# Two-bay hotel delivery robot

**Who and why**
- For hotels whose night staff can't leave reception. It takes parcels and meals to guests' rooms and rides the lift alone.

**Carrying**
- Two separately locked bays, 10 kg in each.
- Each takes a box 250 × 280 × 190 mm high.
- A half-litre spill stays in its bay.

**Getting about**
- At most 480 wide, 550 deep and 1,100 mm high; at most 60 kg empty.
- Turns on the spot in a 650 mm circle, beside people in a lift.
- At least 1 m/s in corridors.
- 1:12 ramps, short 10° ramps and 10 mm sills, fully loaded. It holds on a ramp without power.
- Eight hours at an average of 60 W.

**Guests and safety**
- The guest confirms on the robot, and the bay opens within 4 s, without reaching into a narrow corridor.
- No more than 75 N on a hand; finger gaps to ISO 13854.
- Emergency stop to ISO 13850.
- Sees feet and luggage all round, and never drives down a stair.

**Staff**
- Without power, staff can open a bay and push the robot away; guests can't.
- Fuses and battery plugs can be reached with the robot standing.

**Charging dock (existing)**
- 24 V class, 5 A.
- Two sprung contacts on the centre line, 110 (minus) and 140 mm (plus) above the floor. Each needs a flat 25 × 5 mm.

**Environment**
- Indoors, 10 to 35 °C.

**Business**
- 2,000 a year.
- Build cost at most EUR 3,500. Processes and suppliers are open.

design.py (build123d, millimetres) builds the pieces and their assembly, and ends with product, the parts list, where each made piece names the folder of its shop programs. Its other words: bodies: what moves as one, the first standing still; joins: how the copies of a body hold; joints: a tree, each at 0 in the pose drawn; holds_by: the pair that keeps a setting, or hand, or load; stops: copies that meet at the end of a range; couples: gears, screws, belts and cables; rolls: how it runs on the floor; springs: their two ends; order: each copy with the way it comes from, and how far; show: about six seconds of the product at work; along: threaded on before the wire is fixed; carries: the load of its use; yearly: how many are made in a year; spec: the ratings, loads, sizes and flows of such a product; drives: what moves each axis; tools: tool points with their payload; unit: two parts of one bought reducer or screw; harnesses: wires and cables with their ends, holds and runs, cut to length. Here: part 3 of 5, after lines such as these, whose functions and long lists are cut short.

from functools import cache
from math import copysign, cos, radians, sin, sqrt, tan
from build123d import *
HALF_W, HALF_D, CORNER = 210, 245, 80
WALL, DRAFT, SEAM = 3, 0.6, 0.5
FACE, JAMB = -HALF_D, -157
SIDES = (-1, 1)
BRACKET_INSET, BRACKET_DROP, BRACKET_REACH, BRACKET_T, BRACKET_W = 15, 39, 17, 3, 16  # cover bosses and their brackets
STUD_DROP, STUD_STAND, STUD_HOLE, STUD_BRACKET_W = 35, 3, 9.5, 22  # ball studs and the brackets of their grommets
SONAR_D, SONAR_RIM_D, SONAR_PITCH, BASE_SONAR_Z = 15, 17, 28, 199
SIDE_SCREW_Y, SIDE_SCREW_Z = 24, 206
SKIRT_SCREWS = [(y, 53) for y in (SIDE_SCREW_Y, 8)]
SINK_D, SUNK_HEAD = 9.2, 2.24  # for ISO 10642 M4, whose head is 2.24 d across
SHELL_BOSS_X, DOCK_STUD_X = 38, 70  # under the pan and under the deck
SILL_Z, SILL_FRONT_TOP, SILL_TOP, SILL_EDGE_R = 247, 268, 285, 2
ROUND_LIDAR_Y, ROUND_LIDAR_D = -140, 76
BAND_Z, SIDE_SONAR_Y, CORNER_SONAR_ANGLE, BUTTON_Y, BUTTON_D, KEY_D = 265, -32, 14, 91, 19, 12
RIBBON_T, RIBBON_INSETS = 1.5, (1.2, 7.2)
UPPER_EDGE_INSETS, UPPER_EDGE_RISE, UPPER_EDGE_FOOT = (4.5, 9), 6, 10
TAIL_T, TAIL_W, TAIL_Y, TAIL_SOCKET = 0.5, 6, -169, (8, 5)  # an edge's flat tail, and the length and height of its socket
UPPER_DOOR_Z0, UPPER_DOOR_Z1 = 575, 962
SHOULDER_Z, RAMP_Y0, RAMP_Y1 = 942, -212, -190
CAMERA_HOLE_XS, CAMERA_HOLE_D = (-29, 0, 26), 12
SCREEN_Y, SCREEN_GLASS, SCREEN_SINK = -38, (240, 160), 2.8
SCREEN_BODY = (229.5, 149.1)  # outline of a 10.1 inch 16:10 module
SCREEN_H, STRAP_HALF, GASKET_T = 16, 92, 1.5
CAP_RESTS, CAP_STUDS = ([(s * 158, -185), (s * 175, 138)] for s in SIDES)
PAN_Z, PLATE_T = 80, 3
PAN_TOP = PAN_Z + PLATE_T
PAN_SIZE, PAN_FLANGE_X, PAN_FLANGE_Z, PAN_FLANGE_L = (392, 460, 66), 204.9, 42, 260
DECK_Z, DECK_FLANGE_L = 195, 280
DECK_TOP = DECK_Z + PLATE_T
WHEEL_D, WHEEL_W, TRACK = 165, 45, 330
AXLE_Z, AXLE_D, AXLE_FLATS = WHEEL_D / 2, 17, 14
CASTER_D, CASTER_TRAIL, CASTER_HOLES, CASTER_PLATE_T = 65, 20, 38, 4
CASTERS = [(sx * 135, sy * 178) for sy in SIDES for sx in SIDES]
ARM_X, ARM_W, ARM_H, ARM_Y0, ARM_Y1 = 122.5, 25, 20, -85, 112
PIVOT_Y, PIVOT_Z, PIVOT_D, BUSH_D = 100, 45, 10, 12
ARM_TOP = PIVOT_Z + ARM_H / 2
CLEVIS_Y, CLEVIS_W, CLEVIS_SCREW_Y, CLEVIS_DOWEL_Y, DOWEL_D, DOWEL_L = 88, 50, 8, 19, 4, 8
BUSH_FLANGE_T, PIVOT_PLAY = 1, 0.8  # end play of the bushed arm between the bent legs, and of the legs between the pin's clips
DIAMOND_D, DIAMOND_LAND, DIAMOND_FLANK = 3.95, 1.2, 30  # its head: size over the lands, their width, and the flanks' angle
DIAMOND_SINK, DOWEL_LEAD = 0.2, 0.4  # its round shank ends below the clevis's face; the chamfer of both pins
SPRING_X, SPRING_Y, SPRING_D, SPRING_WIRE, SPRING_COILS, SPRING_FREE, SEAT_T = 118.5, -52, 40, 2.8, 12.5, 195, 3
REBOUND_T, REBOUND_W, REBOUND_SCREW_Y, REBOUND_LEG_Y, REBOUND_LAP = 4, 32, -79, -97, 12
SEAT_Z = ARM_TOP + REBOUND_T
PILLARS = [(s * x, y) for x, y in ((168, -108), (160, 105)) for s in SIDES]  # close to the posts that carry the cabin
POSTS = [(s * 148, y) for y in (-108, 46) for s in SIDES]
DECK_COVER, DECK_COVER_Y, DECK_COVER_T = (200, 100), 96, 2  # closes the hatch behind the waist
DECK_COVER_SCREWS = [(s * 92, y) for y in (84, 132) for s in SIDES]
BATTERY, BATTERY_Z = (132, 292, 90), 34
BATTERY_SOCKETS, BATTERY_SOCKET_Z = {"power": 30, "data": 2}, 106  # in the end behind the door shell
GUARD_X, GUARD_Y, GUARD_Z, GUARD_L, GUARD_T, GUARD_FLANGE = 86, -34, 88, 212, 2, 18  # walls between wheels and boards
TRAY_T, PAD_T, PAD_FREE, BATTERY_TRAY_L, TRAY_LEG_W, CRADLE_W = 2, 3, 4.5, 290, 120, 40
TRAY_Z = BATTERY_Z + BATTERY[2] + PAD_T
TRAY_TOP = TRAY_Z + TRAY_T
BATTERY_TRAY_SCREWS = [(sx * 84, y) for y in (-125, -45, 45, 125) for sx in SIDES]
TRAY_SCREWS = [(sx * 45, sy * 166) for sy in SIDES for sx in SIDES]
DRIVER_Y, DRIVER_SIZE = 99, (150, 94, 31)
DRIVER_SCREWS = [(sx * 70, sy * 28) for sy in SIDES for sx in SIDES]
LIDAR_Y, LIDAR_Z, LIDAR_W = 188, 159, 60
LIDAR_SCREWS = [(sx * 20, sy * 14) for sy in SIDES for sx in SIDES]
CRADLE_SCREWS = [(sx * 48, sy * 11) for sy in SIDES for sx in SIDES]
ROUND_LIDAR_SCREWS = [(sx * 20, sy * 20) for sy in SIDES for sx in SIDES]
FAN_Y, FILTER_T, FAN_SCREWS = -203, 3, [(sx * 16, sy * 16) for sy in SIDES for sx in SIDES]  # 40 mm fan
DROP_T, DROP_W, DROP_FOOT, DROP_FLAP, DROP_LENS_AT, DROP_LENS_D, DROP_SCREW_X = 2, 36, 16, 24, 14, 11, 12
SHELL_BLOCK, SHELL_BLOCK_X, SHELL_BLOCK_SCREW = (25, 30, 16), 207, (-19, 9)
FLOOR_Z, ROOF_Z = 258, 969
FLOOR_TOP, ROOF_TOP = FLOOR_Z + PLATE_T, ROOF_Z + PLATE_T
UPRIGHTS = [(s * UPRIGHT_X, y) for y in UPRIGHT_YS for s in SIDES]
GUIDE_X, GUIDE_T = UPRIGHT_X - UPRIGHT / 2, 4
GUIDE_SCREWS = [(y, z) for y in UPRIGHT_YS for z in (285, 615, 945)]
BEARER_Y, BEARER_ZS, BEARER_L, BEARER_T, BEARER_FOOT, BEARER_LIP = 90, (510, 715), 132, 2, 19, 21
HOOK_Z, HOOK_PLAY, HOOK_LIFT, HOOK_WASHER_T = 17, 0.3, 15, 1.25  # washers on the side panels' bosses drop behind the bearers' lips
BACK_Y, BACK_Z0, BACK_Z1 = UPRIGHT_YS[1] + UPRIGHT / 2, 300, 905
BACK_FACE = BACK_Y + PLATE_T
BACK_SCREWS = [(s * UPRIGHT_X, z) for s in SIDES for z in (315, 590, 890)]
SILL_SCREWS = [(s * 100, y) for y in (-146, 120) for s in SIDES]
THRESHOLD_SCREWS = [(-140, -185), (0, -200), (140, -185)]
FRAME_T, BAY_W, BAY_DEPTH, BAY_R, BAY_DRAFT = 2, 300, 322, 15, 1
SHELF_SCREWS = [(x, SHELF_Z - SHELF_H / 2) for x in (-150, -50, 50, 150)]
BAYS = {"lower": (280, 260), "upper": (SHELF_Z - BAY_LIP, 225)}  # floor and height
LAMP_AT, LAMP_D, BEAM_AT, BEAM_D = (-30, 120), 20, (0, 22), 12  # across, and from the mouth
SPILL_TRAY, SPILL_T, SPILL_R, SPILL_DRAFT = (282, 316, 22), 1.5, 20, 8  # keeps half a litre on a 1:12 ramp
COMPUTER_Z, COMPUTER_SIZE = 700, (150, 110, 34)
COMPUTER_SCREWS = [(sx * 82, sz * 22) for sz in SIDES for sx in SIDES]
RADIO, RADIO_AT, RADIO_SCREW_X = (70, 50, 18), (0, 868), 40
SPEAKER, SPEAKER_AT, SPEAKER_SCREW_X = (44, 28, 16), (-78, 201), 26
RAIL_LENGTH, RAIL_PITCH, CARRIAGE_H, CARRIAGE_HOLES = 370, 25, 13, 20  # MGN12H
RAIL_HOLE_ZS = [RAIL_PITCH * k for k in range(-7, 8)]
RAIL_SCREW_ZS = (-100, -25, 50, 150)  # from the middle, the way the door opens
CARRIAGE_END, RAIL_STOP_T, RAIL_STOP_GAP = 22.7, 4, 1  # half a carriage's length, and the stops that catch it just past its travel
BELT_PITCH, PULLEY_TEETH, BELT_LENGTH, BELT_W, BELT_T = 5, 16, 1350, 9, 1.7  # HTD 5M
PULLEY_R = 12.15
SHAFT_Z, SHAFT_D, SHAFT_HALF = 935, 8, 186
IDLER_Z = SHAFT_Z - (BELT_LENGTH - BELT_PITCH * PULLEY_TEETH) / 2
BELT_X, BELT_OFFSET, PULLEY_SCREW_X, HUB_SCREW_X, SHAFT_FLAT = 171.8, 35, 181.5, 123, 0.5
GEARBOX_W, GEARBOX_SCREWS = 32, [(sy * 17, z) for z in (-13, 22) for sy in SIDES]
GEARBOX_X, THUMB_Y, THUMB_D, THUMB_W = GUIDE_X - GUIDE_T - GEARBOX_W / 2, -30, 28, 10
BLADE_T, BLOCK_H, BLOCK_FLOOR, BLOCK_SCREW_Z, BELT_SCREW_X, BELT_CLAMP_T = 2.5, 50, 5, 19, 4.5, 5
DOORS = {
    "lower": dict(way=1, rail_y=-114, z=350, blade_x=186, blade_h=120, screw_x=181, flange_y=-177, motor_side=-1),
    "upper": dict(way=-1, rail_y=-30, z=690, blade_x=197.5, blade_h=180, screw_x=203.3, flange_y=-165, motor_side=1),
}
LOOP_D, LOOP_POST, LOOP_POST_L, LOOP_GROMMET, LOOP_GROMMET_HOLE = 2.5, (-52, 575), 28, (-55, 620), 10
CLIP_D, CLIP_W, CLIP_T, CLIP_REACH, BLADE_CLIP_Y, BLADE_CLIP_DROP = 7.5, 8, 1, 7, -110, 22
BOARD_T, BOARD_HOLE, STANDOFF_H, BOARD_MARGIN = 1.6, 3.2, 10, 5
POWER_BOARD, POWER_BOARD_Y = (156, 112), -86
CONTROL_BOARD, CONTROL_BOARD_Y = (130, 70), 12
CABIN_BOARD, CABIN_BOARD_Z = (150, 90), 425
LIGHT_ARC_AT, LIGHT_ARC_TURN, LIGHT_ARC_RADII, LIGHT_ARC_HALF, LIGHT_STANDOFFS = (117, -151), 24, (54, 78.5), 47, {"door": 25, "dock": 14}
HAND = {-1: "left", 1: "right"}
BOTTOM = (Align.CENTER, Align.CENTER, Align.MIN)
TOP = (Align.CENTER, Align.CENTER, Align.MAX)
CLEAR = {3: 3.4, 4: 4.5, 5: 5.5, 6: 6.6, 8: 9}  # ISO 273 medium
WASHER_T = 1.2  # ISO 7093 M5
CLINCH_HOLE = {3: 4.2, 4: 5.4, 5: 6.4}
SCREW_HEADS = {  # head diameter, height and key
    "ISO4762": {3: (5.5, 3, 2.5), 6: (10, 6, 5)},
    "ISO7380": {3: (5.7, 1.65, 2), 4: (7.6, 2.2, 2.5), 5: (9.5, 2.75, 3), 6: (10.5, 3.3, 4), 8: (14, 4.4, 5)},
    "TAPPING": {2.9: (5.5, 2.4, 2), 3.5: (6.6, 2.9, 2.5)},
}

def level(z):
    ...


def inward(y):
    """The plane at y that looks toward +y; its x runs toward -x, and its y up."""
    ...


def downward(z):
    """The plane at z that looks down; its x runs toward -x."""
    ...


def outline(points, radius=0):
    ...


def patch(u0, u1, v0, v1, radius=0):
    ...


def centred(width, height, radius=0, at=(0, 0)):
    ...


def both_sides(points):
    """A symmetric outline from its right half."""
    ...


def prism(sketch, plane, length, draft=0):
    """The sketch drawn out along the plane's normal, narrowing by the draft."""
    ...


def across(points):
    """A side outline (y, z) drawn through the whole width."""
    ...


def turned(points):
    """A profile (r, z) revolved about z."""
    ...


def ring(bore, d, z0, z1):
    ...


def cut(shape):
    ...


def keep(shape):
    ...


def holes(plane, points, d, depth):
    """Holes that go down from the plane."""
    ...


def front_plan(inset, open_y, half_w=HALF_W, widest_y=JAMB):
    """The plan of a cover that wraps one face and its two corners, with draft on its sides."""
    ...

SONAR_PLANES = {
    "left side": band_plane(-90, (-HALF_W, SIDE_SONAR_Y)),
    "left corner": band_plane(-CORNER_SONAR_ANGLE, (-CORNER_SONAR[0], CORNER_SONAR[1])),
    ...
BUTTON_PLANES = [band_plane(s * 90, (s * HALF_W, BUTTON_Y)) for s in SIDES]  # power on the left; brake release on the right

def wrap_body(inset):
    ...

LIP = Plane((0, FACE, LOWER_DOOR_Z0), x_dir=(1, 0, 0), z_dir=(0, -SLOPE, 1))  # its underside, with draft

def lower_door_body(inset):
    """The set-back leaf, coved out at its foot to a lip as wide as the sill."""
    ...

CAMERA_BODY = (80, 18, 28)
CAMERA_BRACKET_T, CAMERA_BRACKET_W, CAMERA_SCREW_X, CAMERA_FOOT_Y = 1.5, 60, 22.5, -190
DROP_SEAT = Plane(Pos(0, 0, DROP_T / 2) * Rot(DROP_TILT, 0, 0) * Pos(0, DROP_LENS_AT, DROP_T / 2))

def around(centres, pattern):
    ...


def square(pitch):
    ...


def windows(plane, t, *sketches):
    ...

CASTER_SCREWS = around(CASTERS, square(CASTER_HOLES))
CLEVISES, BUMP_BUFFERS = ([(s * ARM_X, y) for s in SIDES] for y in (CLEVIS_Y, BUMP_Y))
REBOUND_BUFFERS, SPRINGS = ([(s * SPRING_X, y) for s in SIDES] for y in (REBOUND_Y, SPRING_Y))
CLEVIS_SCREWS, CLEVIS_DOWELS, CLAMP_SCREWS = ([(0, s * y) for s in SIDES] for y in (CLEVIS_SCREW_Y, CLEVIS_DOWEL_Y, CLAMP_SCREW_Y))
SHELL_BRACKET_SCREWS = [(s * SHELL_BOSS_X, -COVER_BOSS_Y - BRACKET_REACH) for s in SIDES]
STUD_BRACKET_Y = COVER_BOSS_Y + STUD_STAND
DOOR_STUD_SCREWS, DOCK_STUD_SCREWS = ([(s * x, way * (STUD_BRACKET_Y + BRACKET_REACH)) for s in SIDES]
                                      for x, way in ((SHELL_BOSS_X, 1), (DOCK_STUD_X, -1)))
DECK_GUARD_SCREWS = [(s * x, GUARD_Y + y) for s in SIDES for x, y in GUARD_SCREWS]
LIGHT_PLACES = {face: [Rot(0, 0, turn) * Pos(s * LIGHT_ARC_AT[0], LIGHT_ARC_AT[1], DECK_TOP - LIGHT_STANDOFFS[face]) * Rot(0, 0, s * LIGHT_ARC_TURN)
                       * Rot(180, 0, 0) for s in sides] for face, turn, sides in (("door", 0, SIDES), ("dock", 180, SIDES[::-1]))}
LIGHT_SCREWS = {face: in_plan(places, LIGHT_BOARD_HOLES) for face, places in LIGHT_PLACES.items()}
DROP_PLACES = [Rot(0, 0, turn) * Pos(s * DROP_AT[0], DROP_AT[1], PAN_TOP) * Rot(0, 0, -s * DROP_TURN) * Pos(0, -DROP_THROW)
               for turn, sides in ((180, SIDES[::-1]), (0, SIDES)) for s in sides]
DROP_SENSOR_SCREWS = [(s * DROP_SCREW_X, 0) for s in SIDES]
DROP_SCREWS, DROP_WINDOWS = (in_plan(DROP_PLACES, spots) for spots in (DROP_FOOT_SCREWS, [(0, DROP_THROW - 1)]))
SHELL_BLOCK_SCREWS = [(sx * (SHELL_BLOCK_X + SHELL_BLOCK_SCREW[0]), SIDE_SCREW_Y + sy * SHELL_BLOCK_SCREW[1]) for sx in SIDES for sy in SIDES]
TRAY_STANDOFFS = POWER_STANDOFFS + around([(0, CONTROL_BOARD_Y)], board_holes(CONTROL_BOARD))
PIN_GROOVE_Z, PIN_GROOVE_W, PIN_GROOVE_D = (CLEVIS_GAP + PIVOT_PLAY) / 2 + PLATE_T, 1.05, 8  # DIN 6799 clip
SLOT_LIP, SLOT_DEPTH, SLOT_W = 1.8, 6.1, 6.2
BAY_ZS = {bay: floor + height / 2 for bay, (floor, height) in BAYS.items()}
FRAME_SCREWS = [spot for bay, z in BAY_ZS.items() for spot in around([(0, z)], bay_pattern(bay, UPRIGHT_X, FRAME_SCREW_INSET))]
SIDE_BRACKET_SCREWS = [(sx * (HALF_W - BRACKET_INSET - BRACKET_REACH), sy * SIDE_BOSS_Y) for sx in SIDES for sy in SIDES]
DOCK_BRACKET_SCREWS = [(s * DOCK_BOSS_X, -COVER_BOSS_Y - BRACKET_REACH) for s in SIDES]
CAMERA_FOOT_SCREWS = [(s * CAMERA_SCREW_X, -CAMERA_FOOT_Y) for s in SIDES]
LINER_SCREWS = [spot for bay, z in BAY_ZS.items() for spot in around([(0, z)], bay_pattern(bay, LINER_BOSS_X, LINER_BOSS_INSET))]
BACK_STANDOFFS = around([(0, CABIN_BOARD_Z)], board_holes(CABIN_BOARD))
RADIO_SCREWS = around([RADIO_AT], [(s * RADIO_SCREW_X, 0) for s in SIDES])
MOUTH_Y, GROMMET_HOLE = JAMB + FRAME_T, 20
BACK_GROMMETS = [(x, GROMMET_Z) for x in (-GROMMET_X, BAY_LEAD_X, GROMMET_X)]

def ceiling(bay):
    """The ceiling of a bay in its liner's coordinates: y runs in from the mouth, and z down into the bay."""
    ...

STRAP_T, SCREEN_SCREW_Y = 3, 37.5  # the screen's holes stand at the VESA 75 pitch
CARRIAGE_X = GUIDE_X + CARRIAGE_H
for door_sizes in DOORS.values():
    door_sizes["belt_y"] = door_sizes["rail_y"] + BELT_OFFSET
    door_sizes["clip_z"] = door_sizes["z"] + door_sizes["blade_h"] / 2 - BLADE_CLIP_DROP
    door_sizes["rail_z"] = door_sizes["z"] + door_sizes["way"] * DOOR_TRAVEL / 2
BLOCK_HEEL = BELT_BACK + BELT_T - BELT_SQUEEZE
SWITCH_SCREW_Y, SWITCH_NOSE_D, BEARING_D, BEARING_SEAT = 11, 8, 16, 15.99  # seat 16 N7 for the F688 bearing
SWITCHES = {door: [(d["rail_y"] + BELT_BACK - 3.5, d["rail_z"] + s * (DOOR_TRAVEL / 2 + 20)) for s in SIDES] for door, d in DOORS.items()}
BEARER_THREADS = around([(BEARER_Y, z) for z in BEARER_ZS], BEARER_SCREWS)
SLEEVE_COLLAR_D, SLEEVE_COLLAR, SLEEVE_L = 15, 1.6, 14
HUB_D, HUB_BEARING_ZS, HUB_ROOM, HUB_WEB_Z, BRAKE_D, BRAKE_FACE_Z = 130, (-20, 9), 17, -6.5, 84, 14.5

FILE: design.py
def make_caster_fork():
    axle = (-CASTER_TRAIL, CASTER_D / 2 - PAN_Z)
    with BuildPart() as fork:
        add(prism(outline([(14, -12), (-16, -12), (axle[0] - 22, axle[1] + 12), (axle[0] - 10, axle[1] - 12), (axle[0] + 12, axle[1] - 12),
                           (14, -30)], 4), Plane.YZ.offset(-13.8), 27.6))
        with Locations((0, 0, -8.05)):
            Cylinder(20, 6.5, align=TOP)
        cut(turned([(0, -8), (5.05, -8), (5.05, -10.95), (8.05, -10.95), (8.05, -13.05), (0, -13.05)]))
        holes(Plane.YZ.offset(15), [axle], 8.1, 30)
    return fork.part


def make_caster_wheels():
    with BuildPart() as wheels:
        Cylinder(4, 54)
        for s in SIDES:
            add(turned([(0, s * 14), (CASTER_D / 2, s * 14), (CASTER_D / 2, s * 28), (25, s * 28), (23, s * 27), (0, s * 27)]))
        fillet(wheels.edges().filter_by(GeomType.CIRCLE).sort_by(SortBy.RADIUS)[-4:], 2.5)
    return wheels.part


def make_pivot_bush():
    r = (BUSH_D + 0.05) / 2  # oversize, for pressing in
    return turned([(PIVOT_D / 2, BUSH_FLANGE_T), (9, BUSH_FLANGE_T), (9, 0), (r, 0), (r, -8.5), (r - 0.3, -9), (PIVOT_D / 2, -9)])


def make_buffer(height):
    return turned([(0, -6), (2, -6), (2, 0), (7.5, 0), (7.5, height), (0, height)])


BATTERY_MOUTH_Y = 1.5 - BATTERY[1] / 2


def make_battery():
    with BuildPart() as battery:
        Box(*BATTERY, align=BOTTOM)
        fillet(battery.edges(), 3)
        windows(inward(BATTERY_MOUTH_Y), 2, *[centred(22, 14, 2, (-x, BATTERY_SOCKET_Z - BATTERY_Z)) for x in BATTERY_SOCKETS.values()])
    return battery.part


DRIVER_TOP_SOCKETS = {"power": (-52, -36), "link": (-15, -36), "can": (18, -28)}
DRIVER_SIDE_SOCKETS, DRIVER_SIDE_X, DRIVER_SIDE_Z = {"phases": 36, "encoder": 17}, 67, 17


def make_wheel_driver():
    width, length, height = DRIVER_SIZE
    with BuildPart() as driver:
        extrude(centred(width, length, 3), amount=3)
        extrude(centred(width - 18, length, 3), amount=height - 4)
        with Locations(*[(x, y, height) for x, y in DRIVER_TOP_SOCKETS.values()]):
            Box(17, 10, 4, align=TOP)
        with Locations(*[(0, y, DRIVER_SIDE_Z) for y in DRIVER_SIDE_SOCKETS.values()]):
            Box(2 * DRIVER_SIDE_X, 17, 8)
        holes(level(3), DRIVER_SCREWS, CLEAR[3], 3)
    return driver.part


def make_main_lidar():
    with BuildPart() as lidar:
        extrude(centred(LIDAR_W, LIDAR_W, 6), amount=62)
        chamfer(lidar.edges().group_by(Axis.Z)[-1], 2)
        add(turned([(0, 62), (27, 62), (24, 84), (22, 86), (0, 86)]))
        holes(downward(0), LIDAR_SCREWS, 3, 7)
    return lidar.part

def make_round_lidar():
    r = ROUND_LIDAR_D / 2
    with BuildPart() as lidar:
        add(turned([(0, 0), (r, 0), (r, 25), (r - 3, 27), (r - 3, 42), (r - 6, 45), (0, 45)]))
        with Locations((-42, -11)):
            Cylinder(13, 25, align=BOTTOM)
        holes(downward(0), ROUND_LIDAR_SCREWS, 3, 7)
    return lidar.part


SONAR_DEPTH = 20


def make_sonar():
    with BuildPart() as sonar:
        add(prism(centred(46, 19, 3), level(-SONAR_DEPTH), 9))
        with Locations(*[(s * SONAR_PITCH / 2, 0) for s in SIDES]):
            Cylinder(SONAR_D / 2 - 0.05, 12, align=TOP)
            cut(ring(9, 10.5, -0.8, 0))
    return sonar.part


def make_drop_sensor():
    with BuildPart() as sensor:
        extrude(centred(2 * DROP_SCREW_X + 8, 16, 3), amount=3)
        extrude(centred(16, 16, 1), amount=12)
        Cylinder(DROP_LENS_D / 2, 3, align=TOP)
        holes(level(3), DROP_SENSOR_SCREWS, CLEAR[3], 3)
    return sensor.part


def make_fan():
    with BuildPart() as fan:
        extrude(centred(40, 40, 3), amount=10)
        cut(ring(20, 38, 0, 10))
        with PolarLocations(14.4, 7):
            with Locations(Pos(0, 0, 5) * Rot(50, 0, 0)):
                Box(10.4, 8, 0.8)
        holes(level(10), FAN_SCREWS, CLEAR[3], 10)
    return fan.part


def make_fan_filter():
    with BuildPart() as frame:
        extrude(centred(40, 40, 3), amount=FILTER_T)
        holes(level(FILTER_T), [(0, 0)], 38, FILTER_T)
        holes(level(FILTER_T), FAN_SCREWS, CLEAR[3], FILTER_T)
    return frame.part


STOP_STROKE, STOP_BACK = 4, -30


def make_stop_switch():
    with BuildPart() as switch:
        add(turned([(0, STOP_BACK), (10, STOP_BACK), (10, -14), (11, -14), (11, 0), (14, 0), (14, 3), (12, 6), (5.05, 6), (5.05, 2), (7, 2),
                    (7, -STOP_STROKE), (0, -STOP_STROKE)]))
    return switch.part


def make_stop_knob():
    with BuildPart() as knob:
        add(turned([(0, 0), (6.9, 0), (6.9, 2), (5, 2), (5, 6 + STOP_STROKE), (15, 6 + STOP_STROKE), (15, 19), (11, 20.5), (9, 20.5), (8, 19.5),
                    (5, 19.5), (4, 20.5), (0, 20.5)]))
        with PolarLocations(15.8, 12):
            Cylinder(1.5, 42, mode=Mode.SUBTRACT)
    return knob.part


def make_nut(thread, flats, height):
    with BuildPart() as nut:
        with BuildSketch():
            RegularPolygon(flats / 2, 6, major_radius=False)
            Circle(thread / 2, mode=Mode.SUBTRACT)
        extrude(amount=height)
    return nut.part


def panel_unit(thread, length, rim=2):
    """A round unit with a bezel in front of the panel and a threaded barrel behind."""
    return turned([(0, 1.5), (thread / 2 + rim - 1, 1.5), (thread / 2 + rim, 0), (thread / 2, 0), (thread / 2, -length), (0, -length)])


BUTTON_LENGTH, LAMP_LENGTH = 18, 11


def make_button():
    return panel_unit(BUTTON_D, BUTTON_LENGTH)


def make_key_switch():
    with BuildPart() as switch:
        add(panel_unit(KEY_D, BUTTON_LENGTH))
        windows(level(1.5), 5, centred(2, 7))
    return switch.part


def make_bay_lamp():
    return panel_unit(LAMP_D, LAMP_LENGTH, 4)


def make_light_beam():
    return panel_unit(BEAM_D, LAMP_LENGTH)


def edge_socket(door):
    """The mouth of a safety edge's socket, which looks back along the top of the blade on the motor's side."""
    d = DOORS[door]
    return Vector(d["motor_side"] * (d["blade_x"] + BLADE_T / 2), TAIL_Y, d["z"] + d["blade_h"] / 2 + TAIL_SOCKET[1] / 2 + 0.2)


def edge_tail(door, body, start_z):
    """The flat tail, stuck inside the door from the edge to its socket."""
    (x, y, z), (length, height) = edge_socket(door), TAIL_SOCKET
    span = sorted((x - copysign(3, x), copysign(HALF_W - WALL, x)))
    add((prism(patch(*span, y - TAIL_W, y), level(min(z, start_z)), abs(z - start_z)) & body(WALL)) - body(WALL + TAIL_T))
    add(prism(patch(*span, y - length, y), level(z - height / 2), height) & body(WALL))


def make_lower_door_edge():
    """A ribbon switch under the whole of the lip. It is the door's lowest part, so it meets whatever lies in the door's way, at any height."""
    outer, inner = RIBBON_INSETS
    with BuildPart() as edge:
        add(LIP.location * Pos(0, HALF_D) * prism(front_plan(outer, JAMB - 2) - front_plan(inner, JAMB), level(-RIBBON_T), RIBBON_T))
        edge_tail("lower", lower_door_body, SILL_FRONT_TOP)
    return edge.part


def make_upper_door_edge():
    """A soft switching lip that stands above the whole of the door's top edge, ramps included."""
    top = [(FACE, UPPER_DOOR_Z1), (RAMP_Y0, UPPER_DOOR_Z1), (RAMP_Y1, SHOULDER_Z), (JAMB - 2, SHOULDER_Z)]
    band = lambda low, high: across([(y, z + low) for y, z in top] + [(y, z + high) for y, z in top[::-1]])
    with BuildPart() as edge:
        add(band(-UPPER_EDGE_FOOT, -1) & wrap_body(WALL))
        add(band(-2, UPPER_EDGE_RISE) & wrap_body(UPPER_EDGE_INSETS[0]))
        cut(wrap_body(UPPER_EDGE_INSETS[1]))
        edge_tail("upper", wrap_body, SHOULDER_Z - 2)
    return edge.part


CLIP_EYE = (CLIP_REACH, 0, CLIP_D / 2)


def make_lead_clip():
    """A P-clip about its screw; the lead runs along y."""
    with BuildPart() as clip:
        with BuildSketch(Plane.XZ):
            add(patch(-CLIP_W / 2, CLIP_REACH, 0, 2 * CLIP_T))
            with Locations(CLIP_EYE[::2]):
                Circle(CLIP_D / 2)
                Circle(LOOP_D / 2, mode=Mode.SUBTRACT)
        extrude(amount=CLIP_W / 2, both=True)
        holes(level(2 * CLIP_T), [(0, 0)], CLEAR[3], 2 * CLIP_T)
    return clip.part


# Sockets of the computer: kind, place across, and -1 below or 1 on top
COMPUTER_SOCKETS = {"main lidar": ("RJ45", -60, -1), "round lidar": ("USB-A", -38, -1), "speaker": ("JST PH 2", -20, -1),
                    "supply": ("pluggable 3.81 4", 28, -1),
                    "screen": ("USB-C", -58, 1), "radio": ("USB-A", -6, 1), "camera": ("USB-A", 58, 1)}
COMPUTER_SOCKET_H = 14


def make_computer():
    width, height, depth = COMPUTER_SIZE
    with BuildPart() as computer:
        extrude(centred(width + 26, 60, 4), amount=2)
        extrude(centred(width, height, 4), amount=depth)
        with Locations((0, 0, depth)):
            with GridLocations(9, 1, 15, 1):
                Box(5, height, 6, align=TOP, mode=Mode.SUBTRACT)
        with Locations(*[(-x, s * height / 2, COMPUTER_SOCKET_H) for _, x, s in COMPUTER_SOCKETS.values()]):
            Box(16, 2, 12)
        holes(level(2), COMPUTER_SCREWS, CLEAR[4], 2)
    return computer.part


def eared_box(width, length, height, screw_x):
    with BuildPart() as unit:
        extrude(centred(2 * screw_x + 8, 12, 3), amount=2)
        extrude(centred(width, length, 3), amount=height)
        holes(level(2), [(s * screw_x, 0) for s in SIDES], CLEAR[3], 2)
    return unit.part


def make_radio():
    return eared_box(*RADIO, RADIO_SCREW_X)


def make_speaker():
    with BuildPart() as speaker:
        add(eared_box(*SPEAKER, SPEAKER_SCREW_X))
        Cone(10, 4, 3, align=BOTTOM, mode=Mode.SUBTRACT)
    return speaker.part


def make_depth_camera():
    with BuildPart() as camera:
        extrude(centred(*CAMERA_BODY[:2], 3), amount=CAMERA_BODY[2])
        holes(level(CAMERA_BODY[2]), [(x, 0) for x in CAMERA_HOLE_XS], 8, 0.6)
        holes(downward(0), [(s * CAMERA_SCREW_X, 0) for s in SIDES], 3, 6)
    return camera.part


SCREEN_PORT = (-55, 30, -5)


def make_touch_screen():
    with BuildPart() as screen:
        extrude(centred(*SCREEN_BODY, 3), amount=SCREEN_H - 1)
        add(prism(centred(*SCREEN_GLASS, 6), level(SCREEN_H - SCREEN_SINK + 1), SCREEN_SINK - 1))
        add(prism(patch(SCREEN_PORT[0] - 30, SCREEN_PORT[0] + 30, -40, SCREEN_PORT[1], 2), level(-10), 10))
        holes(downward(0), [(0, s * SCREEN_SCREW_Y) for s in SIDES], 4, 8)
    return screen.part


def make_ball_stud():
    with BuildPart() as stud:
        add(turned([(0, 7), (1.75, 7), (1.75, 0), (3.5, 0), (3.5, -1.5), (2, -1.5), (2, -7.5), (2.7, -8.2), (2.7, -9.5), (1.5, -11), (0, -11)]))
        with BuildSketch():
            RegularPolygon(4, 6, major_radius=False)
        extrude(amount=-1.5)
    return stud.part


def grommet(bore, hole, t=PLATE_T):
    b, h = bore / 2, hole / 2
    return turned([(b, 1.5), (h + 2, 1.5), (h + 2, 0), (h, 0), (h, -t), (h + 1, -t), (h, -t - 1.5), (b, -t - 1.5)])


def make_stud_grommet():
    return grommet(4, STUD_HOLE)


def make_cable_grommet():
    return grommet(16, GROMMET_HOLE)


def make_lead_grommet():
    return grommet(7, LOOP_GROMMET_HOLE, GUIDE_T)


def rail_section(play=0):
    w = 6 + play
    return outline([(u, v) for v, u in both_sides([(w, 0), (w, 4.5 + play), (w - 1, 5.5), (w, 6.5 - play), (w, 8 + play)])])


def make_rail():
    with BuildPart() as rail:
        extrude(rail_section(), amount=RAIL_LENGTH / 2, both=True)
        holes(Plane.YZ.offset(8), [(0, z) for z in RAIL_HOLE_ZS], 3.5, 8)
        holes(Plane.YZ.offset(8), [(0, z) for z in RAIL_HOLE_ZS], 6, 4.5)
    return rail.part


def make_carriage():
    with BuildPart() as carriage:
        extrude(patch(3, CARRIAGE_H, -13.5, 13.5), amount=16.2, both=True)
        extrude(patch(3.3, CARRIAGE_H - 0.5, -13, 13), amount=CARRIAGE_END, both=True)
        extrude(rail_section(0.04), amount=23, both=True, mode=Mode.SUBTRACT)
        holes(Plane.YZ.offset(CARRIAGE_H), square(CARRIAGE_HOLES), 3, 4)
    return carriage.part


WORM_OFFSET, MOTOR_END, WORM_HUB = 17, 77, GEARBOX_X - HUB_SCREW_X


def make_door_motor():
    """Worm gearbox, motor and encoder; the hollow output lies on x."""
    half = GEARBOX_W / 2
    with BuildPart() as motor:
        add(prism(patch(-22, 22, -18, 32, 4), Plane.YZ.offset(-half), GEARBOX_W))
        with Locations(inward(22).location * Pos(0, WORM_OFFSET)):
            Cylinder(14.5, MOTOR_END - 30, align=BOTTOM)
            Cylinder(11, MOTOR_END - 22, align=BOTTOM)
        holes(Plane.YZ.offset(half), [(0, 0)], 12.1, GEARBOX_W)
        holes(Plane.YZ.offset(4.05), [(0, 0)], 26.1, 8.1)
        holes(Plane.YZ.offset(half), GEARBOX_SCREWS, 4, GEARBOX_W)
        cut(inward(0).location * Pos(0, WORM_OFFSET) * worm_spindle(0.05))
    return motor.part


def worm_spindle(play):
    r, worm, half = 2.5 + play, 3.9 + play, 8 + play
    return turned([(0, THUMB_Y), (r, THUMB_Y), (r, -half), (worm, -half), (worm, half), (r, half), (r, 20 + play), (0, 20 + play)])


def make_worm():
    """The motor's shaft with its worm, and a fluted thumb wheel on its free end."""
    with BuildPart() as worm:
        add(worm_spindle(0))
        with Locations((0, 0, THUMB_Y)):
            Cylinder(THUMB_D / 2, THUMB_W)
            with PolarLocations(THUMB_D / 2 + 0.5, 14):
                Cylinder(1.5, THUMB_W, mode=Mode.SUBTRACT)
    return worm.part


def make_worm_wheel():
    with BuildPart() as wheel:
        add(ring(SHAFT_D, 12, -WORM_HUB, GEARBOX_W / 2 - 1))
        add(ring(SHAFT_D, 26, -4, 4))
        add(ring(SHAFT_D, 17, -WORM_HUB - 4.5, -WORM_HUB + 4.5))
        holes(inward(8.5), [(0, -WORM_HUB)], 4, 8.5)
    return wheel.part


def toothed_wheel(bore):
    half = BELT_W / 2 + 0.5
    with BuildPart() as wheel:
        add(ring(bore, 2 * PULLEY_R, -half, half))
        with PolarLocations(PULLEY_R - 0.6, PULLEY_TEETH):
            Cylinder(1.5, 2 * half, mode=Mode.SUBTRACT)
        for s in SIDES:
            add(ring(bore, 31, s * half, s * (half + 1)))
    return wheel.part


def make_idler():
    return toothed_wheel(10)


def make_pulley():
    screw = PULLEY_SCREW_X - BELT_X
    with BuildPart() as pulley:
        add(toothed_wheel(SHAFT_D))
        add(ring(SHAFT_D, 18, 0, screw + 3.7))
        add(ring(SHAFT_D, 10.4, GUIDE_X + 1.1 - BELT_X, 0))
        holes(inward(9), [(0, screw)], 4, 9)
    return pulley.part


def make_belt():
    with BuildPart() as belt:
        with BuildSketch(Plane.YZ):
            SlotCenterToCenter(SHAFT_Z - IDLER_Z, 2 * (PULLEY_R + BELT_T), rotation=90)
            SlotCenterToCenter(SHAFT_Z - IDLER_Z, 2 * PULLEY_R, rotation=90, mode=Mode.SUBTRACT)
        extrude(amount=BELT_W / 2, both=True)
    return belt.part


SWITCH_LENGTH = 20


def make_end_switch():
    with BuildPart() as switch:
        add(prism(patch(-6, SWITCH_LENGTH, -6, 6, 2), Plane.YZ.offset(-5), 5))
        with Locations(Plane.YZ):
            Cylinder(SWITCH_NOSE_D / 2, GUIDE_T + 1, align=BOTTOM)
        holes(Plane.YZ, [(SWITCH_SCREW_Y, 0)], 3, 5)
    return switch.part


def make_shaft_bearing_inner():
    return ring(SHAFT_D, 10.6, -3.9, 1.1)


def make_shaft_bearing_outer():
    return turned([(5.35, -3.9), (BEARING_D / 2, -3.9), (BEARING_D / 2, 0), (9, 0), (9, 1.1), (5.35, 1.1)])


# ======== Standard parts
def make_screw(standard, d, length):
    with BuildPart() as screw:
        if standard == "ISO4026":
            Cylinder(d / 2, length, align=TOP)
            height, key = 0, d / 2
        elif standard == "ISO10642":
            add(turned([(0, -length), (0.39 * d, -length), (d / 2, 0.12 * d - length), (d / 2, (1 - SUNK_HEAD) * d / 2), (SUNK_HEAD * d / 2, 0),
                        (0, 0)]))
            height, key = 0, 0.625 * d
        else:
            head, height, key = SCREW_HEADS[standard][d]
            crown = [(head / 2, 0.9 * height), (0.45 * head, height)] if standard == "ISO4762" else [(head / 2, 0.3 * height),
                                                                                                     (0.4 * head, 0.72 * height),
                                                                                                     (0.25 * head, height)]
            tip = [(0.1 * d, -length), (d / 2, 0.8 * d - length)] if standard == "TAPPING" else [(0.39 * d, -length), (d / 2, 0.12 * d - length)]
            add(turned([(0, -length), *tip, (d / 2, 0), (head / 2, 0), *crown, (0, height)]))
        with BuildSketch(level(height)):
            RegularPolygon(key / 2, 6, major_radius=False)
        extrude(amount=-d / 3, mode=Mode.SUBTRACT)
    return screw.part


def make_security_screw():
    with BuildPart() as screw:
        add(make_screw("ISO10642", 4, 10))
        Cylinder(0.5, 2, align=TOP)  # the pin in its socket
    return screw.part


def make_clinch_nut(d):
    body, height = {3: (6.3, 1.5), 4: (7.9, 2), 5: (8.7, 2)}[d]
    return turned([(d / 2, -0.9), (CLINCH_HOLE[d] / 2, -0.9), (CLINCH_HOLE[d] / 2, 0), (body / 2, 0), (body / 2, height), (d / 2, height)])


def make_lock_nut():
    with BuildPart() as nut:
        add(make_nut(5, 8, 4.7))
        add(turned([(2.5, 4.7), (3.75, 4.7), (3.2, 6.2), (2.5, 6.2)]))
    return nut.part


def make_wide_washer():
    return ring(5.3, 15, 0, WASHER_T)


def make_hook_washer():
    return ring(4.3, 20, 0, HOOK_WASHER_T)


def make_standoff(length):
    return ring(3, CLINCH_HOLE[3], 0, length)


def make_dowel():
    with BuildPart() as dowel:
        Cylinder(DOWEL_D / 2, DOWEL_L, align=BOTTOM)
        chamfer(dowel.edges().filter_by(GeomType.CIRCLE), DOWEL_LEAD)
    return dowel.part


def make_diamond_pin():
    """A head that is relieved to two lands, toward +x and -x, on a dowel's shank."""
    half, slope = DOWEL_L / 2, tan(radians(DIAMOND_FLANK))
    ridge = (DIAMOND_LAND + sqrt(DIAMOND_D ** 2 - DIAMOND_LAND ** 2) * slope) / 2
    with BuildPart() as pin:
        Cylinder(DIAMOND_D / 2, half, align=BOTTOM)
        chamfer(pin.edges().sort_by(Axis.Z)[0], DOWEL_LEAD)
        keep(prism(outline(both_sides([(0, -ridge), (ridge / slope, 0), (0, ridge)])), level(0), half))
        with Locations(level(half)):
            Cylinder(DOWEL_D / 2, half, align=BOTTOM)
        chamfer(pin.edges().sort_by(Axis.Z)[-1], DOWEL_LEAD)
    return pin.part


def make_slot_nut():
    """Its sprung ball bears on the slot's floor, and keeps it where it is set in an upright slot."""
    with BuildPart() as nut:
        add(prism(outline(both_sides([(2.9, -5.6), (5.1, -3.4), (5.1, -SLOT_LIP), (2.95, -SLOT_LIP), (2.95, -0.4)])), Plane.XZ.offset(-8), 12.5))
        holes(level(0), [(0, 0)], 5, SLOT_DEPTH)
        with Locations((0, 5.5, 1.5 - SLOT_DEPTH)):
            Sphere(1.5)
    return nut.part


def make_circlip():
    with BuildPart() as clip:
        add(ring(PIN_GROOVE_D, 16, 0, 1))
        cut(prism(patch(0, 9, -3.3, 3.3), level(0), 1))
    return clip.part


# ======== Where each copy stands, and the order in which it goes in
PLACES, BODIES, JOINS, ORDER = {}, {"chassis": []}, [], []
UP, DOWN, FRONT, BACK, RIGHT = (0, 0, 1), (0, 0, -1), (0, -1, 0), (0, 1, 0), (1, 0, 0)
HERE, ABOUT, OVER = Location(), Rot(0, 0, 180), Rot(0, 180, 0)


def at(piece, *places, body="chassis"):
    """Sets copies of a piece on a body, and gives their names."""
    known = PLACES.setdefault(piece, [])
    names = [f"{piece}-{len(known) + k + 1}" for k in range(len(places))]
    known.extend(places)
    BODIES.setdefault(body, []).extend(names)
    return names


def place_of(name):
    piece, _, number = name.rpartition("-")
    return PLACES[piece][int(number) - 1]


def numbers(vector):
    return [round(v, 4) + 0.0 for v in vector]


def put(names, way=None, travel=40):
    return [{"put": names, **({"from": numbers(way), "travel": travel} if way else {})}]


def along_axis(names, travel=20, sense=1):
    """Steps that bring screws, nuts and the like in along their own axes."""
    ways = {}
    for name in names:
        ways.setdefault(tuple(numbers(Plane(place_of(name)).z_dir * sense)), []).append(name)
    return [step for way, some in ways.items() for step in put(some, way, travel)]


def screws(piece, places, body="chassis"):
    return along_axis(at(piece, *places, body=body), float(piece.rpartition("x")[2]) + 3)


def washered(piece, places):
    return along_axis(at("Wide washer", *places)) + screws(piece, [place * Pos(0, 0, WASHER_T) for place in places])


def through_bay(piece, places):
    """Screws in the cabin floor, brought in through the open door face."""
    return [{"put": at(piece, *places), "path": [[0, 0, 60], [0, -400, 0]]}]


def joined(names, other, how):
    JOINS.extend([name, other[0], how] for name in names)
    return names


def clinched(d, sheet, places):
    return along_axis(joined(at(f"Clinch nut M{d}", *places), sheet, "press"))


def group(name, steps, way=None, travel=60, path=None):
    return [{"group": name, "steps": steps}, {"put": ["@" + name], "path": path} if path else put(["@" + name], way, travel)[0]]


def above(points, z, base=HERE):
    return [base * Pos(x, y, z) for x, y in points]


def below(points, z, base=HERE):
    return [base * Pos(x, y, z) * OVER for x, y in points]


def behind(points, y, base=HERE):
    return [base * inward(y).location * Pos(-x, z) for x, z in points]


def outboard(s, x, y, z):
    """On side s, with z pointing outward and y up."""
    return Plane((s * x, y, z), x_dir=(0, s, 0), z_dir=(s, 0, 0)).location


def either(s, x, y, z):
    """On side s: the left copy is the right one turned over."""
    return Pos(s * x, y, z) * (HERE if s > 0 else OVER)


def cover_brackets(places):
    steps = [step for place in places for step in put(at("Cover bracket", place), Plane(place).y_dir)]
    return steps + screws("Tapping screw 3.5x10", [behind([(0, -BRACKET_DROP)], BRACKET_T, place)[0] for place in places])


def stud_brackets(turn, x, z):
    """Two brackets under a plate, with the grommets that a base shell's ball studs snap into."""
    steps = []
    for place in above([(s * x, STUD_BRACKET_Y) for s in SIDES], z - BRACKET_T, turn):
        bracket = at("Stud bracket", place)
        steps += put(bracket, DOWN) + screws("Screw M4x10", below([(0, BRACKET_REACH)], 0, place))
        steps += along_axis(joined(at("Stud grommet", place * Pos(0, 0, -STUD_DROP) * Rot(90, 0, 0)), bracket, "snap"))
    return steps


def lead_clip(s, x, y, z, toward, face=1, body="chassis"):
    """A clip on side s with its screw, on an outer face (1) or an inner one (-1)."""
    place = Plane((s * x, y, z), x_dir=toward, z_dir=(s * face, 0, 0)).location
    return along_axis(at("Lead clip", place, body=body)) + screws("Screw M3x6", [place * Pos(0, 0, 2 * CLIP_T)], body)


def ball_studs(*grommets):
    """A stud for each of the grommets, by their numbers."""
    names = [f"Stud grommet-{k}" for k in grommets]
    return along_axis([joined(at("Ball stud", place_of(name) * Pos(0, 0, STUD_STAND)), [name], "snap")[0] for name in names], sense=-1)


# ---- Pan with casters, buffers, fan and drop sensors. Every machine screw without a lock nut goes in with thread locker.
pan = at("Chassis pan", HERE)
ORDER += put(pan)
ORDER += clinched(4, pan, [outboard(s, PAN_FLANGE_X, y, z) for s in SIDES for y, z in SKIRT_SCREWS])
ORDER += clinched(4, pan, below(REBOUND_BUFFERS, PAN_Z) + above(BUMP_BUFFERS + SHELL_BRACKET_SCREWS + DOOR_STUD_SCREWS, PAN_TOP))
ORDER += clinched(5, pan, above(BATTERY_TRAY_SCREWS, PAN_TOP))
for k, (x, y) in enumerate(CASTERS, 1):
    ORDER += put(at("Caster plate", Pos(x, y, PAN_Z)) + at("Caster fork", Pos(x, y, PAN_Z), body=f"caster {k}")
                 + at("Caster wheels", Pos(x, y - CASTER_TRAIL, CASTER_D / 2) * Rot(0, 90, 0), body=f"caster wheels {k}"), DOWN)
for s in SIDES:
    spots = around(CASTERS, [spot for spot in square(CASTER_HOLES) if spot[0] * s > 0])
    ORDER += put(at("Lock nut M5", *below(spots, PAN_Z - CASTER_PLATE_T)), (s, 0, 0), 20)
ORDER += screws("Screw M5x16", above(CASTER_SCREWS, PAN_TOP))
ORDER += along_axis(at("Buffer", *below(BUMP_BUFFERS, PAN_Z)) + at("Rebound buffer", *above(REBOUND_BUFFERS, PAN_TOP)))
ORDER += stud_brackets(HERE, SHELL_BOSS_X, PAN_Z)
ORDER += put(at("Fan filter", Pos(0, FAN_Y, PAN_TOP)), UP) + put(at("Fan", Pos(0, FAN_Y, PAN_TOP + FILTER_T)), UP)
ORDER += screws("Screw M3x16", above(around([(0, FAN_Y)], FAN_SCREWS), PAN_TOP + FILTER_T + 10))
for k, place in enumerate(DROP_PLACES, 1):
    bracket, seat = at("Drop bracket", place), place * DROP_SEAT.location
    steps = put(bracket) + clinched(3, bracket, below(DROP_SENSOR_SCREWS, -DROP_T, seat)) + along_axis(at("Drop sensor", seat))
    ORDER += group(f"drop sensor {k}", steps + screws("Screw M3x8", above(DROP_SENSOR_SCREWS, 3, seat)), UP)
ORDER += screws("Screw M3x6", above(DROP_SCREWS, PAN_TOP + DROP_T))

# ---- Sprung drive wheels. The springs go in free, with the arms hanging, and the deck is pressed down on them with 70 N;
for s in SIDES:
    arm_body, wheel_body, hub = f"{HAND[s]} arm", f"{HAND[s]} wheel", outboard(s, TRACK / 2, 0, AXLE_Z)
    pivot, axle, web = Pos(s * ARM_X, PIVOT_Y, PIVOT_Z), Pos(s * ARM_X, 0, AXLE_Z), Pos(s * ARM_X, CLEVIS_Y, PAN_Z) * OVER
    arm = at("Swing arm", either(s, ARM_X, PIVOT_Y, PIVOT_Z), body=arm_body)
    bushed = put(arm) + along_axis(joined(at("Pivot bush", *[pivot * outboard(k, ARM_W / 2, 0, 0) for k in SIDES], body=arm_body), arm, "press"))
    clevis, pin = at("Clevis", web), outboard(s, ARM_X, PIVOT_Y, PIVOT_Z)
    steps = put(clevis) + clinched(5, clevis, above(CLEVIS_SCREWS, PLATE_T, web))
    # A keyed punch presses the diamond pin in with its lands square to the line of the two pins.
    far, near = above(CLEVIS_DOWELS, -DOWEL_L / 2, web)
    steps += along_axis(joined(at("Dowel", near) + at("Diamond pin", far * Pos(0, 0, DIAMOND_SINK)), clevis, "press"), sense=-1)
    steps += group(arm_body, bushed, DOWN) + along_axis(at("Pivot pin", pin), 45)
    steps += put(at("Circlip", *[pin * Pos(0, 0, z) * Rot(0, 0, -90) for z in (-PIN_GROOVE_Z - 1, PIN_GROOVE_Z)]), UP, 25)
    ORDER += group(f"{HAND[s]} suspension", steps, DOWN) + screws("Screw M5x10", below(CLEVIS_SCREWS, -PLATE_T, web))
    ORDER += put(at("Axle clamp", axle * OVER, body=arm_body), UP)
    seats = [hub * Pos(0, 0, z) for z in HUB_BEARING_ZS]
    fixed = at("Hub stator", hub, body=arm_body) + at("Brake magnet", hub, body=arm_body) + at("Hub bearing inner", *seats, body=arm_body)
    turning = [name for piece in ("Hub rotor", "Brake disc", "Tyre") for name in at(piece, hub, body=wheel_body)]
    ORDER += put(fixed + turning + at("Hub bearing outer", *seats, body=wheel_body), UP, 120)
    ORDER += put(at("Axle clamp", axle, body=arm_body), UP) + screws("Cap screw M6x70", above(CLAMP_SCREWS, AXLE_Z - ARM_TOP, axle), arm_body)
    nose = Pos(s * SPRING_X, 0)
    ORDER += put(at("Rebound plate", nose, body=arm_body), UP) + put(at("Spring seat", nose * Pos(0, SPRING_Y, SEAT_Z), body=arm_body), UP)
    ORDER += screws("Screw M5x16", [nose * Pos(0, SPRING_Y, SEAT_Z + SEAT_T), nose * Pos(0, REBOUND_SCREW_Y, SEAT_Z)], arm_body)
    ORDER += put(at("Suspension spring", nose * Pos(0, SPRING_Y, SEAT_Z + SEAT_T)), UP)
ORDER += put(at("Pillar", *above(PILLARS, PAN_TOP)), UP) + screws("Screw M6x16", below(PILLARS, PAN_Z))

# ---- Electronics tray and deck. The base is wired from above, through the deck's hatch, and no lead is tied across the hatch.
# The tray stays in the robot: with the cabin off, either board or the wheel driver is unplugged, unscrewed and lifted out through the hatch.
# The power board lies at the door end, with its blade fuses foremost.
POWER_BOARD_AT, CONTROL_BOARD_AT = (Pos(0, y, TRAY_Z + STANDOFF_H) * ABOUT for y in (POWER_BOARD_Y, CONTROL_BOARD_Y))
tray, driver_screws = at("Electronics tray", HERE), around([(0, DRIVER_Y)], DRIVER_SCREWS)
steps = put(tray) + along_axis(joined(at("Standoff", *above(TRAY_STANDOFFS, TRAY_Z)), tray, "press"), sense=-1)
steps += clinched(3, tray, below(driver_screws, TRAY_Z)) + clinched(5, tray, above(TRAY_SCREWS, PAN_TOP + TRAY_T))
steps += put(at("Power board", POWER_BOARD_AT) + at("Control board", CONTROL_BOARD_AT) + at("Wheel driver", Pos(0, DRIVER_Y, TRAY_TOP)), UP)
steps += screws("Screw M3x6", above(TRAY_STANDOFFS, TRAY_Z + STANDOFF_H + BOARD_T)) + screws("Screw M3x8", above(driver_screws, TRAY_TOP + 3))
ORDER += group("electronics", steps, UP, 120) + screws("Screw M5x8", below(TRAY_SCREWS, PAN_Z))
TRAY_FIXED = ORDER[-1]["put"][-1]

deck, cradle_screws = at("Deck", HERE), around([(0, LIDAR_Y)], CRADLE_SCREWS)
steps = put(deck) + clinched(5, deck, above(SPRINGS, DECK_TOP))
steps += clinched(4, deck, above(cradle_screws + DOCK_STUD_SCREWS + DECK_GUARD_SCREWS, DECK_TOP) + below(DECK_COVER_SCREWS, DECK_Z))
for face, places in LIGHT_PLACES.items():
    steps += along_axis(joined(at(f"{face.title()} light standoff", *below(LIGHT_SCREWS[face], DECK_TOP)), deck, "press"), 30, -1)
    steps += put(at("Light board", *places), DOWN) + screws("Screw M3x6", below(LIGHT_SCREWS[face], DECK_TOP - LIGHT_STANDOFFS[face] - BOARD_T))
steps += put(at("Splash guard", Pos(0, GUARD_Y) * ABOUT, Pos(0, GUARD_Y)), DOWN) + screws("Screw M4x8", below(DECK_GUARD_SCREWS, DECK_Z - GUARD_T))
steps += stud_brackets(ABOUT, DOCK_STUD_X, DECK_Z)

steps += put(at("Spring seat", *below(SPRINGS, DECK_Z)), DOWN) + screws("Screw M5x10", below(SPRINGS, DECK_Z - SEAT_T))
steps += put(at("Lidar cradle", Pos(0, LIDAR_Y)), DOWN) + screws("Screw M4x8", below(cradle_screws, DECK_Z - TRAY_T))
steps += put(at("Main lidar", Pos(0, LIDAR_Y, LIDAR_Z)), UP, 60) + screws("Screw M3x8", below(around([(0, LIDAR_Y)], LIDAR_SCREWS), LIDAR_Z - TRAY_T))
steps += put(at("Round lidar", Pos(0, ROUND_LIDAR_Y, DECK_TOP)),
             UP) + screws("Screw M3x8", below(around([(0, ROUND_LIDAR_Y)], ROUND_LIDAR_SCREWS), DECK_Z))
# For service the finished cabin lifts off whole, with its posts: with the base shells off, a hex key reaches these four low-headed screws
# from the sides, and the trunk's plugs lie at the deck's edges.
steps += put(at("Spacer post", *above(POSTS, DECK_TOP)), UP) + screws("Screw M8x16", below(POSTS, DECK_Z))
steps += put(at("Shell block", *[either(s, SHELL_BLOCK_X, SIDE_SCREW_Y, SIDE_SCREW_Z) for s in SIDES]),
             UP) + screws("Screw M4x10", below(SHELL_BLOCK_SCREWS, DECK_Z))
ORDER += group("deck", steps, UP, 120) + screws("Screw M6x16", above(PILLARS, DECK_TOP))
DECK_FIXED = ORDER[-1]["put"][-1]
ORDER += put(at("Deck cover", Pos(0, 0, DECK_TOP)), UP) + screws("Screw M4x8", above(DECK_COVER_SCREWS, DECK_TOP + DECK_COVER_T))

# ---- Cabin frame with the door drives
frame = put(at("Cabin floor", HERE)) + put(at("Threshold", HERE), UP) + screws("Tapping screw 3.5x10", below(THRESHOLD_SCREWS, FLOOR_Z))
frame += put(at("Speaker", Pos(*SPEAKER_AT, FLOOR_TOP)), UP)
frame += screws("Screw M3x6", above(around([SPEAKER_AT], [(s * SPEAKER_SCREW_X, 0) for s in SIDES]), FLOOR_TOP + 2))
frame += put(at("Upright", *above(UPRIGHTS, FLOOR_TOP)), UP) + screws("Screw M5x16", below(UPRIGHTS, FLOOR_Z))
frame_screws = [Pos(x, 0, z) * Rot(90, 0, 0) for x, z in FRAME_SCREWS]
frame += put(at("Slot nut", *[outboard(s, GUIDE_X, y, z) * OVER for s in SIDES for y, z in GUIDE_SCREWS], *behind(BACK_SCREWS, BACK_Y),
                *[Pos(0, MOUTH_Y + WALL) * place for place in frame_screws]), UP, ROOF_Z - FLOOR_TOP)
for s in SIDES:
    out, plate = (s, 0, 0), at("Guide plate", Pos(GUIDE_X if s > 0 else GUIDE_T - GUIDE_X, 0))
    steps = put(plate) + along_axis(joined(at("Loop standoff", outboard(s, GUIDE_X - GUIDE_T, *LOOP_POST)), plate, "press"), 35, -1)
    steps += along_axis(joined(at("Lead grommet", outboard(s, GUIDE_X, *LOOP_GROMMET)), plate, "snap"))
    steps += lead_clip(s, GUIDE_X - GUIDE_T + LOOP_POST_L, *LOOP_POST, FRONT)
    for door, d in DOORS.items():
        leaf, shaft_body = f"{door} door", f"{door} shaft"
        seat, block = outboard(s, GUIDE_X, d["belt_y"], SHAFT_Z), either(s, CARRIAGE_X, d["rail_y"], d["z"])
        steps += put(joined(at("Shaft bearing outer", seat), plate, "press") + at("Shaft bearing inner", seat, body=shaft_body), out)
        rail = at("Rail", either(s, GUIDE_X, d["rail_y"], d["rail_z"]))
        steps += put(rail + at("Carriage", either(s, GUIDE_X, d["rail_y"], d["z"]), body=leaf), out)
        steps += screws("Cap screw M3x8", [outboard(s, GUIDE_X + 3.5, d["rail_y"], d["rail_z"] + d["way"] * z) for z in RAIL_SCREW_ZS])
        rail_ends = [outboard(s, GUIDE_X + 8, d["rail_y"], d["rail_z"] + k * RAIL_HOLE_ZS[-1]) * (HERE if k > 0 else ABOUT) for k in SIDES]
        steps += along_axis(at("Rail stop", *rail_ends)) + screws("Screw M3x16", [place * Pos(0, 0, RAIL_STOP_T) for place in rail_ends])
        if s == d["motor_side"]:
            steps += put(at("End switch", *[either(s, GUIDE_X - GUIDE_T, y, z) for y, z in SWITCHES[door]]), (-s, 0, 0))
            steps += screws("Screw M3x8", [outboard(s, GUIDE_X, y + SWITCH_SCREW_Y, z) for y, z in SWITCHES[door]])
            steps += put(at("Door motor", Pos(s * GEARBOX_X, d["belt_y"], SHAFT_Z))
                         + at("Worm wheel", outboard(s, GEARBOX_X, d["belt_y"], SHAFT_Z), body=shaft_body)
                         + at("Worm", *behind([(s * GEARBOX_X, SHAFT_Z + WORM_OFFSET)], d["belt_y"]), body=f"{door} worm"), (-s, 0, 0))
            steps += screws("Screw M4x12", [outboard(s, GUIDE_X, d["belt_y"] + y, SHAFT_Z + z) for y, z in GEARBOX_SCREWS])
        steps += put(at(f"{door.title()} block", block, body=leaf), out)
        steps += screws("Cap screw M3x8", [block * outboard(1, BLOCK_FLOOR, y, z) for y, z in square(CARRIAGE_HOLES)], leaf)
        idler = lambda x: outboard(s, x, d["belt_y"], IDLER_Z)
        steps += along_axis(at("Slot nut", idler(GUIDE_X - GUIDE_T + SLOT_LIP)), sense=-1) + along_axis(at("Idler sleeve", idler(GUIDE_X)))
        steps += along_axis(at("Idler", idler(BELT_X), body=f"{door} {HAND[s]} idler"))
        steps += washered("Screw M5x25", [idler(GUIDE_X + SLEEVE_L)])
    steps += put(at("Panel bearer", *[Pos(s * GUIDE_X, BEARER_Y, z) * (HERE if s > 0 else ABOUT) for z in BEARER_ZS]), out)
    steps += screws("Screw M4x6", [outboard(s, GUIDE_X + BEARER_T, y, z) for y, z in BEARER_THREADS])
    frame += group(f"{HAND[s]} guide", steps, (-s, 0, 0), 60)
    frame += washered("Screw M5x10", [outboard(s, GUIDE_X - GUIDE_T, y, z) * OVER for y, z in GUIDE_SCREWS])
for door, d in DOORS.items():
    leaf, shaft_body, y = f"{door} door", f"{door} shaft", d["belt_y"]
    frame += put(at("Cross shaft", Pos(0, y, SHAFT_Z) * (HERE if d["motor_side"] > 0 else ABOUT), body=shaft_body), (1, 0, 0), 2 * SHAFT_HALF)
    frame += along_axis(at("Pulley", *[outboard(s, BELT_X, y, SHAFT_Z) for s in SIDES], body=shaft_body), 25)
    flats = (-PULLEY_SCREW_X, d["motor_side"] * HUB_SCREW_X, PULLEY_SCREW_X)
    frame += screws("Set screw M4x5", above([(x, y) for x in flats], SHAFT_Z + SHAFT_D / 2 - SHAFT_FLAT + 5), shaft_body)
    frame += [{"put": at("Belt", *[Pos(s * BELT_X, y, (SHAFT_Z + IDLER_Z) / 2) for s in SIDES]), "in_place": "wound"}]
    for s in SIDES:
        clamp = either(s, CARRIAGE_X, d["rail_y"], d["z"]) * inward(BLOCK_HEEL).location
        frame += put(at("Belt clamp", clamp, body=leaf), (s, 0, 0))
        frame += screws("Screw M3x10", above([(-BELT_SCREW_X, k * BLOCK_SCREW_Z) for k in SIDES], BELT_CLAMP_T, clamp), leaf)

roof = at("Top plate", HERE)
steps = put(roof) + clinched(4, roof, below(SIDE_BRACKET_SCREWS + DOCK_BRACKET_SCREWS + CAMERA_FOOT_SCREWS, ROOF_Z))
steps += along_axis(joined(at("Stud grommet", *above(CAP_STUDS, ROOF_TOP)), roof, "snap"))
frame += group("roof", steps, UP) + screws("Screw M5x16", above(UPRIGHTS, ROOF_TOP))

CABIN_BOARD_AT = behind([(0, CABIN_BOARD_Z)], BACK_Y + STANDOFF_H)[0]
back, computer_screws = at("Back plate", Pos(0, BACK_Y)), around([(0, COMPUTER_Z)], COMPUTER_SCREWS)
steps = put(back) + along_axis(joined(at("Standoff", *behind(BACK_STANDOFFS, BACK_Y)), back, "press"), sense=-1)
steps += clinched(4, back, [place * OVER for place in behind(computer_screws, BACK_Y)])
steps += along_axis(joined(at("Cable grommet", *behind(BACK_GROMMETS, BACK_FACE)), back, "snap"))
steps += put(at("Cabin board", CABIN_BOARD_AT) + at("Computer", *behind([(0, COMPUTER_Z)], BACK_FACE)) + at("Radio", *behind([RADIO_AT], BACK_FACE)),
             BACK)
steps += screws("Screw M3x6", behind(BACK_STANDOFFS, BACK_Y + STANDOFF_H + BOARD_T) + behind(RADIO_SCREWS, BACK_FACE + 2))
steps += screws("Screw M4x8", behind(computer_screws, BACK_FACE + 2))
frame += group("back", steps, BACK) + screws("Screw M5x8", behind(BACK_SCREWS, BACK_FACE))

sill = at("Sill", HERE)
steps = put(sill) + along_axis(joined(at("Sonar", *[plane.location for plane in SONAR_PLANES.values()]), sill, "glue"), sense=-1)
for piece, plane in zip(("Button", "Key switch"), BUTTON_PLANES):
    steps += along_axis(at(piece, plane.location), 25) + along_axis(at(piece + " nut", plane.offset(-WALL).location * OVER))
frame += group("sill", steps, DOWN) + through_bay("Tapping screw 3.5x10", above(SILL_SCREWS, FLOOR_TOP))
ORDER += group("cabin frame", frame, UP, 80) + through_bay("Screw M8x16", above(POSTS, FLOOR_TOP))
FRAME_BUILT, CABIN_FIXED = frame[-1]["put"][-1], ORDER[-1]["put"][-1]

# ---- Bays and doors
for bay, z in BAY_ZS.items():
    mouth = behind([(0, z)], MOUTH_Y)[0]
    steps = put(at(f"{bay.title()} liner", mouth))
    for piece, spot in (("Bay lamp", LAMP_AT), ("Light beam", BEAM_AT)):
        seat = mouth * ceiling(bay).location * Pos(*spot)
        steps += along_axis(at(piece, seat)) + along_axis(at(piece + " nut", seat * Pos(0, 0, -WALL) * OVER))
    ORDER += group(f"{bay} bay", steps, FRONT, 430)
# The frame goes onto a bead of polyurethane sealant round each mouth, so that a spill stays in its bay or runs out over the threshold.
bay_frame, LINERS = at("Bay frame", Pos(0, JAMB)), [f"{bay.title()} liner-1" for bay in BAYS]
joined(LINERS, bay_frame, "glue")
steps = put(bay_frame) + clinched(4, bay_frame, behind(SHELF_SCREWS, MOUTH_Y)) + put(at("Shelf", HERE), FRONT)
steps += screws("Screw M4x8", [place * OVER for place in behind(SHELF_SCREWS, JAMB - WALL)])
ORDER += group("bay frame", steps, FRONT, 100) + screws("Screw M5x10", [Pos(0, JAMB) * place for place in frame_screws])
ORDER += screws("Tapping screw 3.5x10", behind(LINER_SCREWS, BACK_FACE))
for liner, (floor, _) in zip(LINERS, BAYS.values()):
    spill = at("Spill tray", Pos(0, MOUTH_Y, floor) * Rot(BAY_DRAFT, 0, 0) * Pos(0, BAY_DEPTH / 2, SPILL_TRAY[2]) * OVER)
    ORDER += [{"put": joined(spill, [liner], "rests"), "path": [[0, 0, 10], [0, -420, 0]]}]
DOORS_HUNG = {}
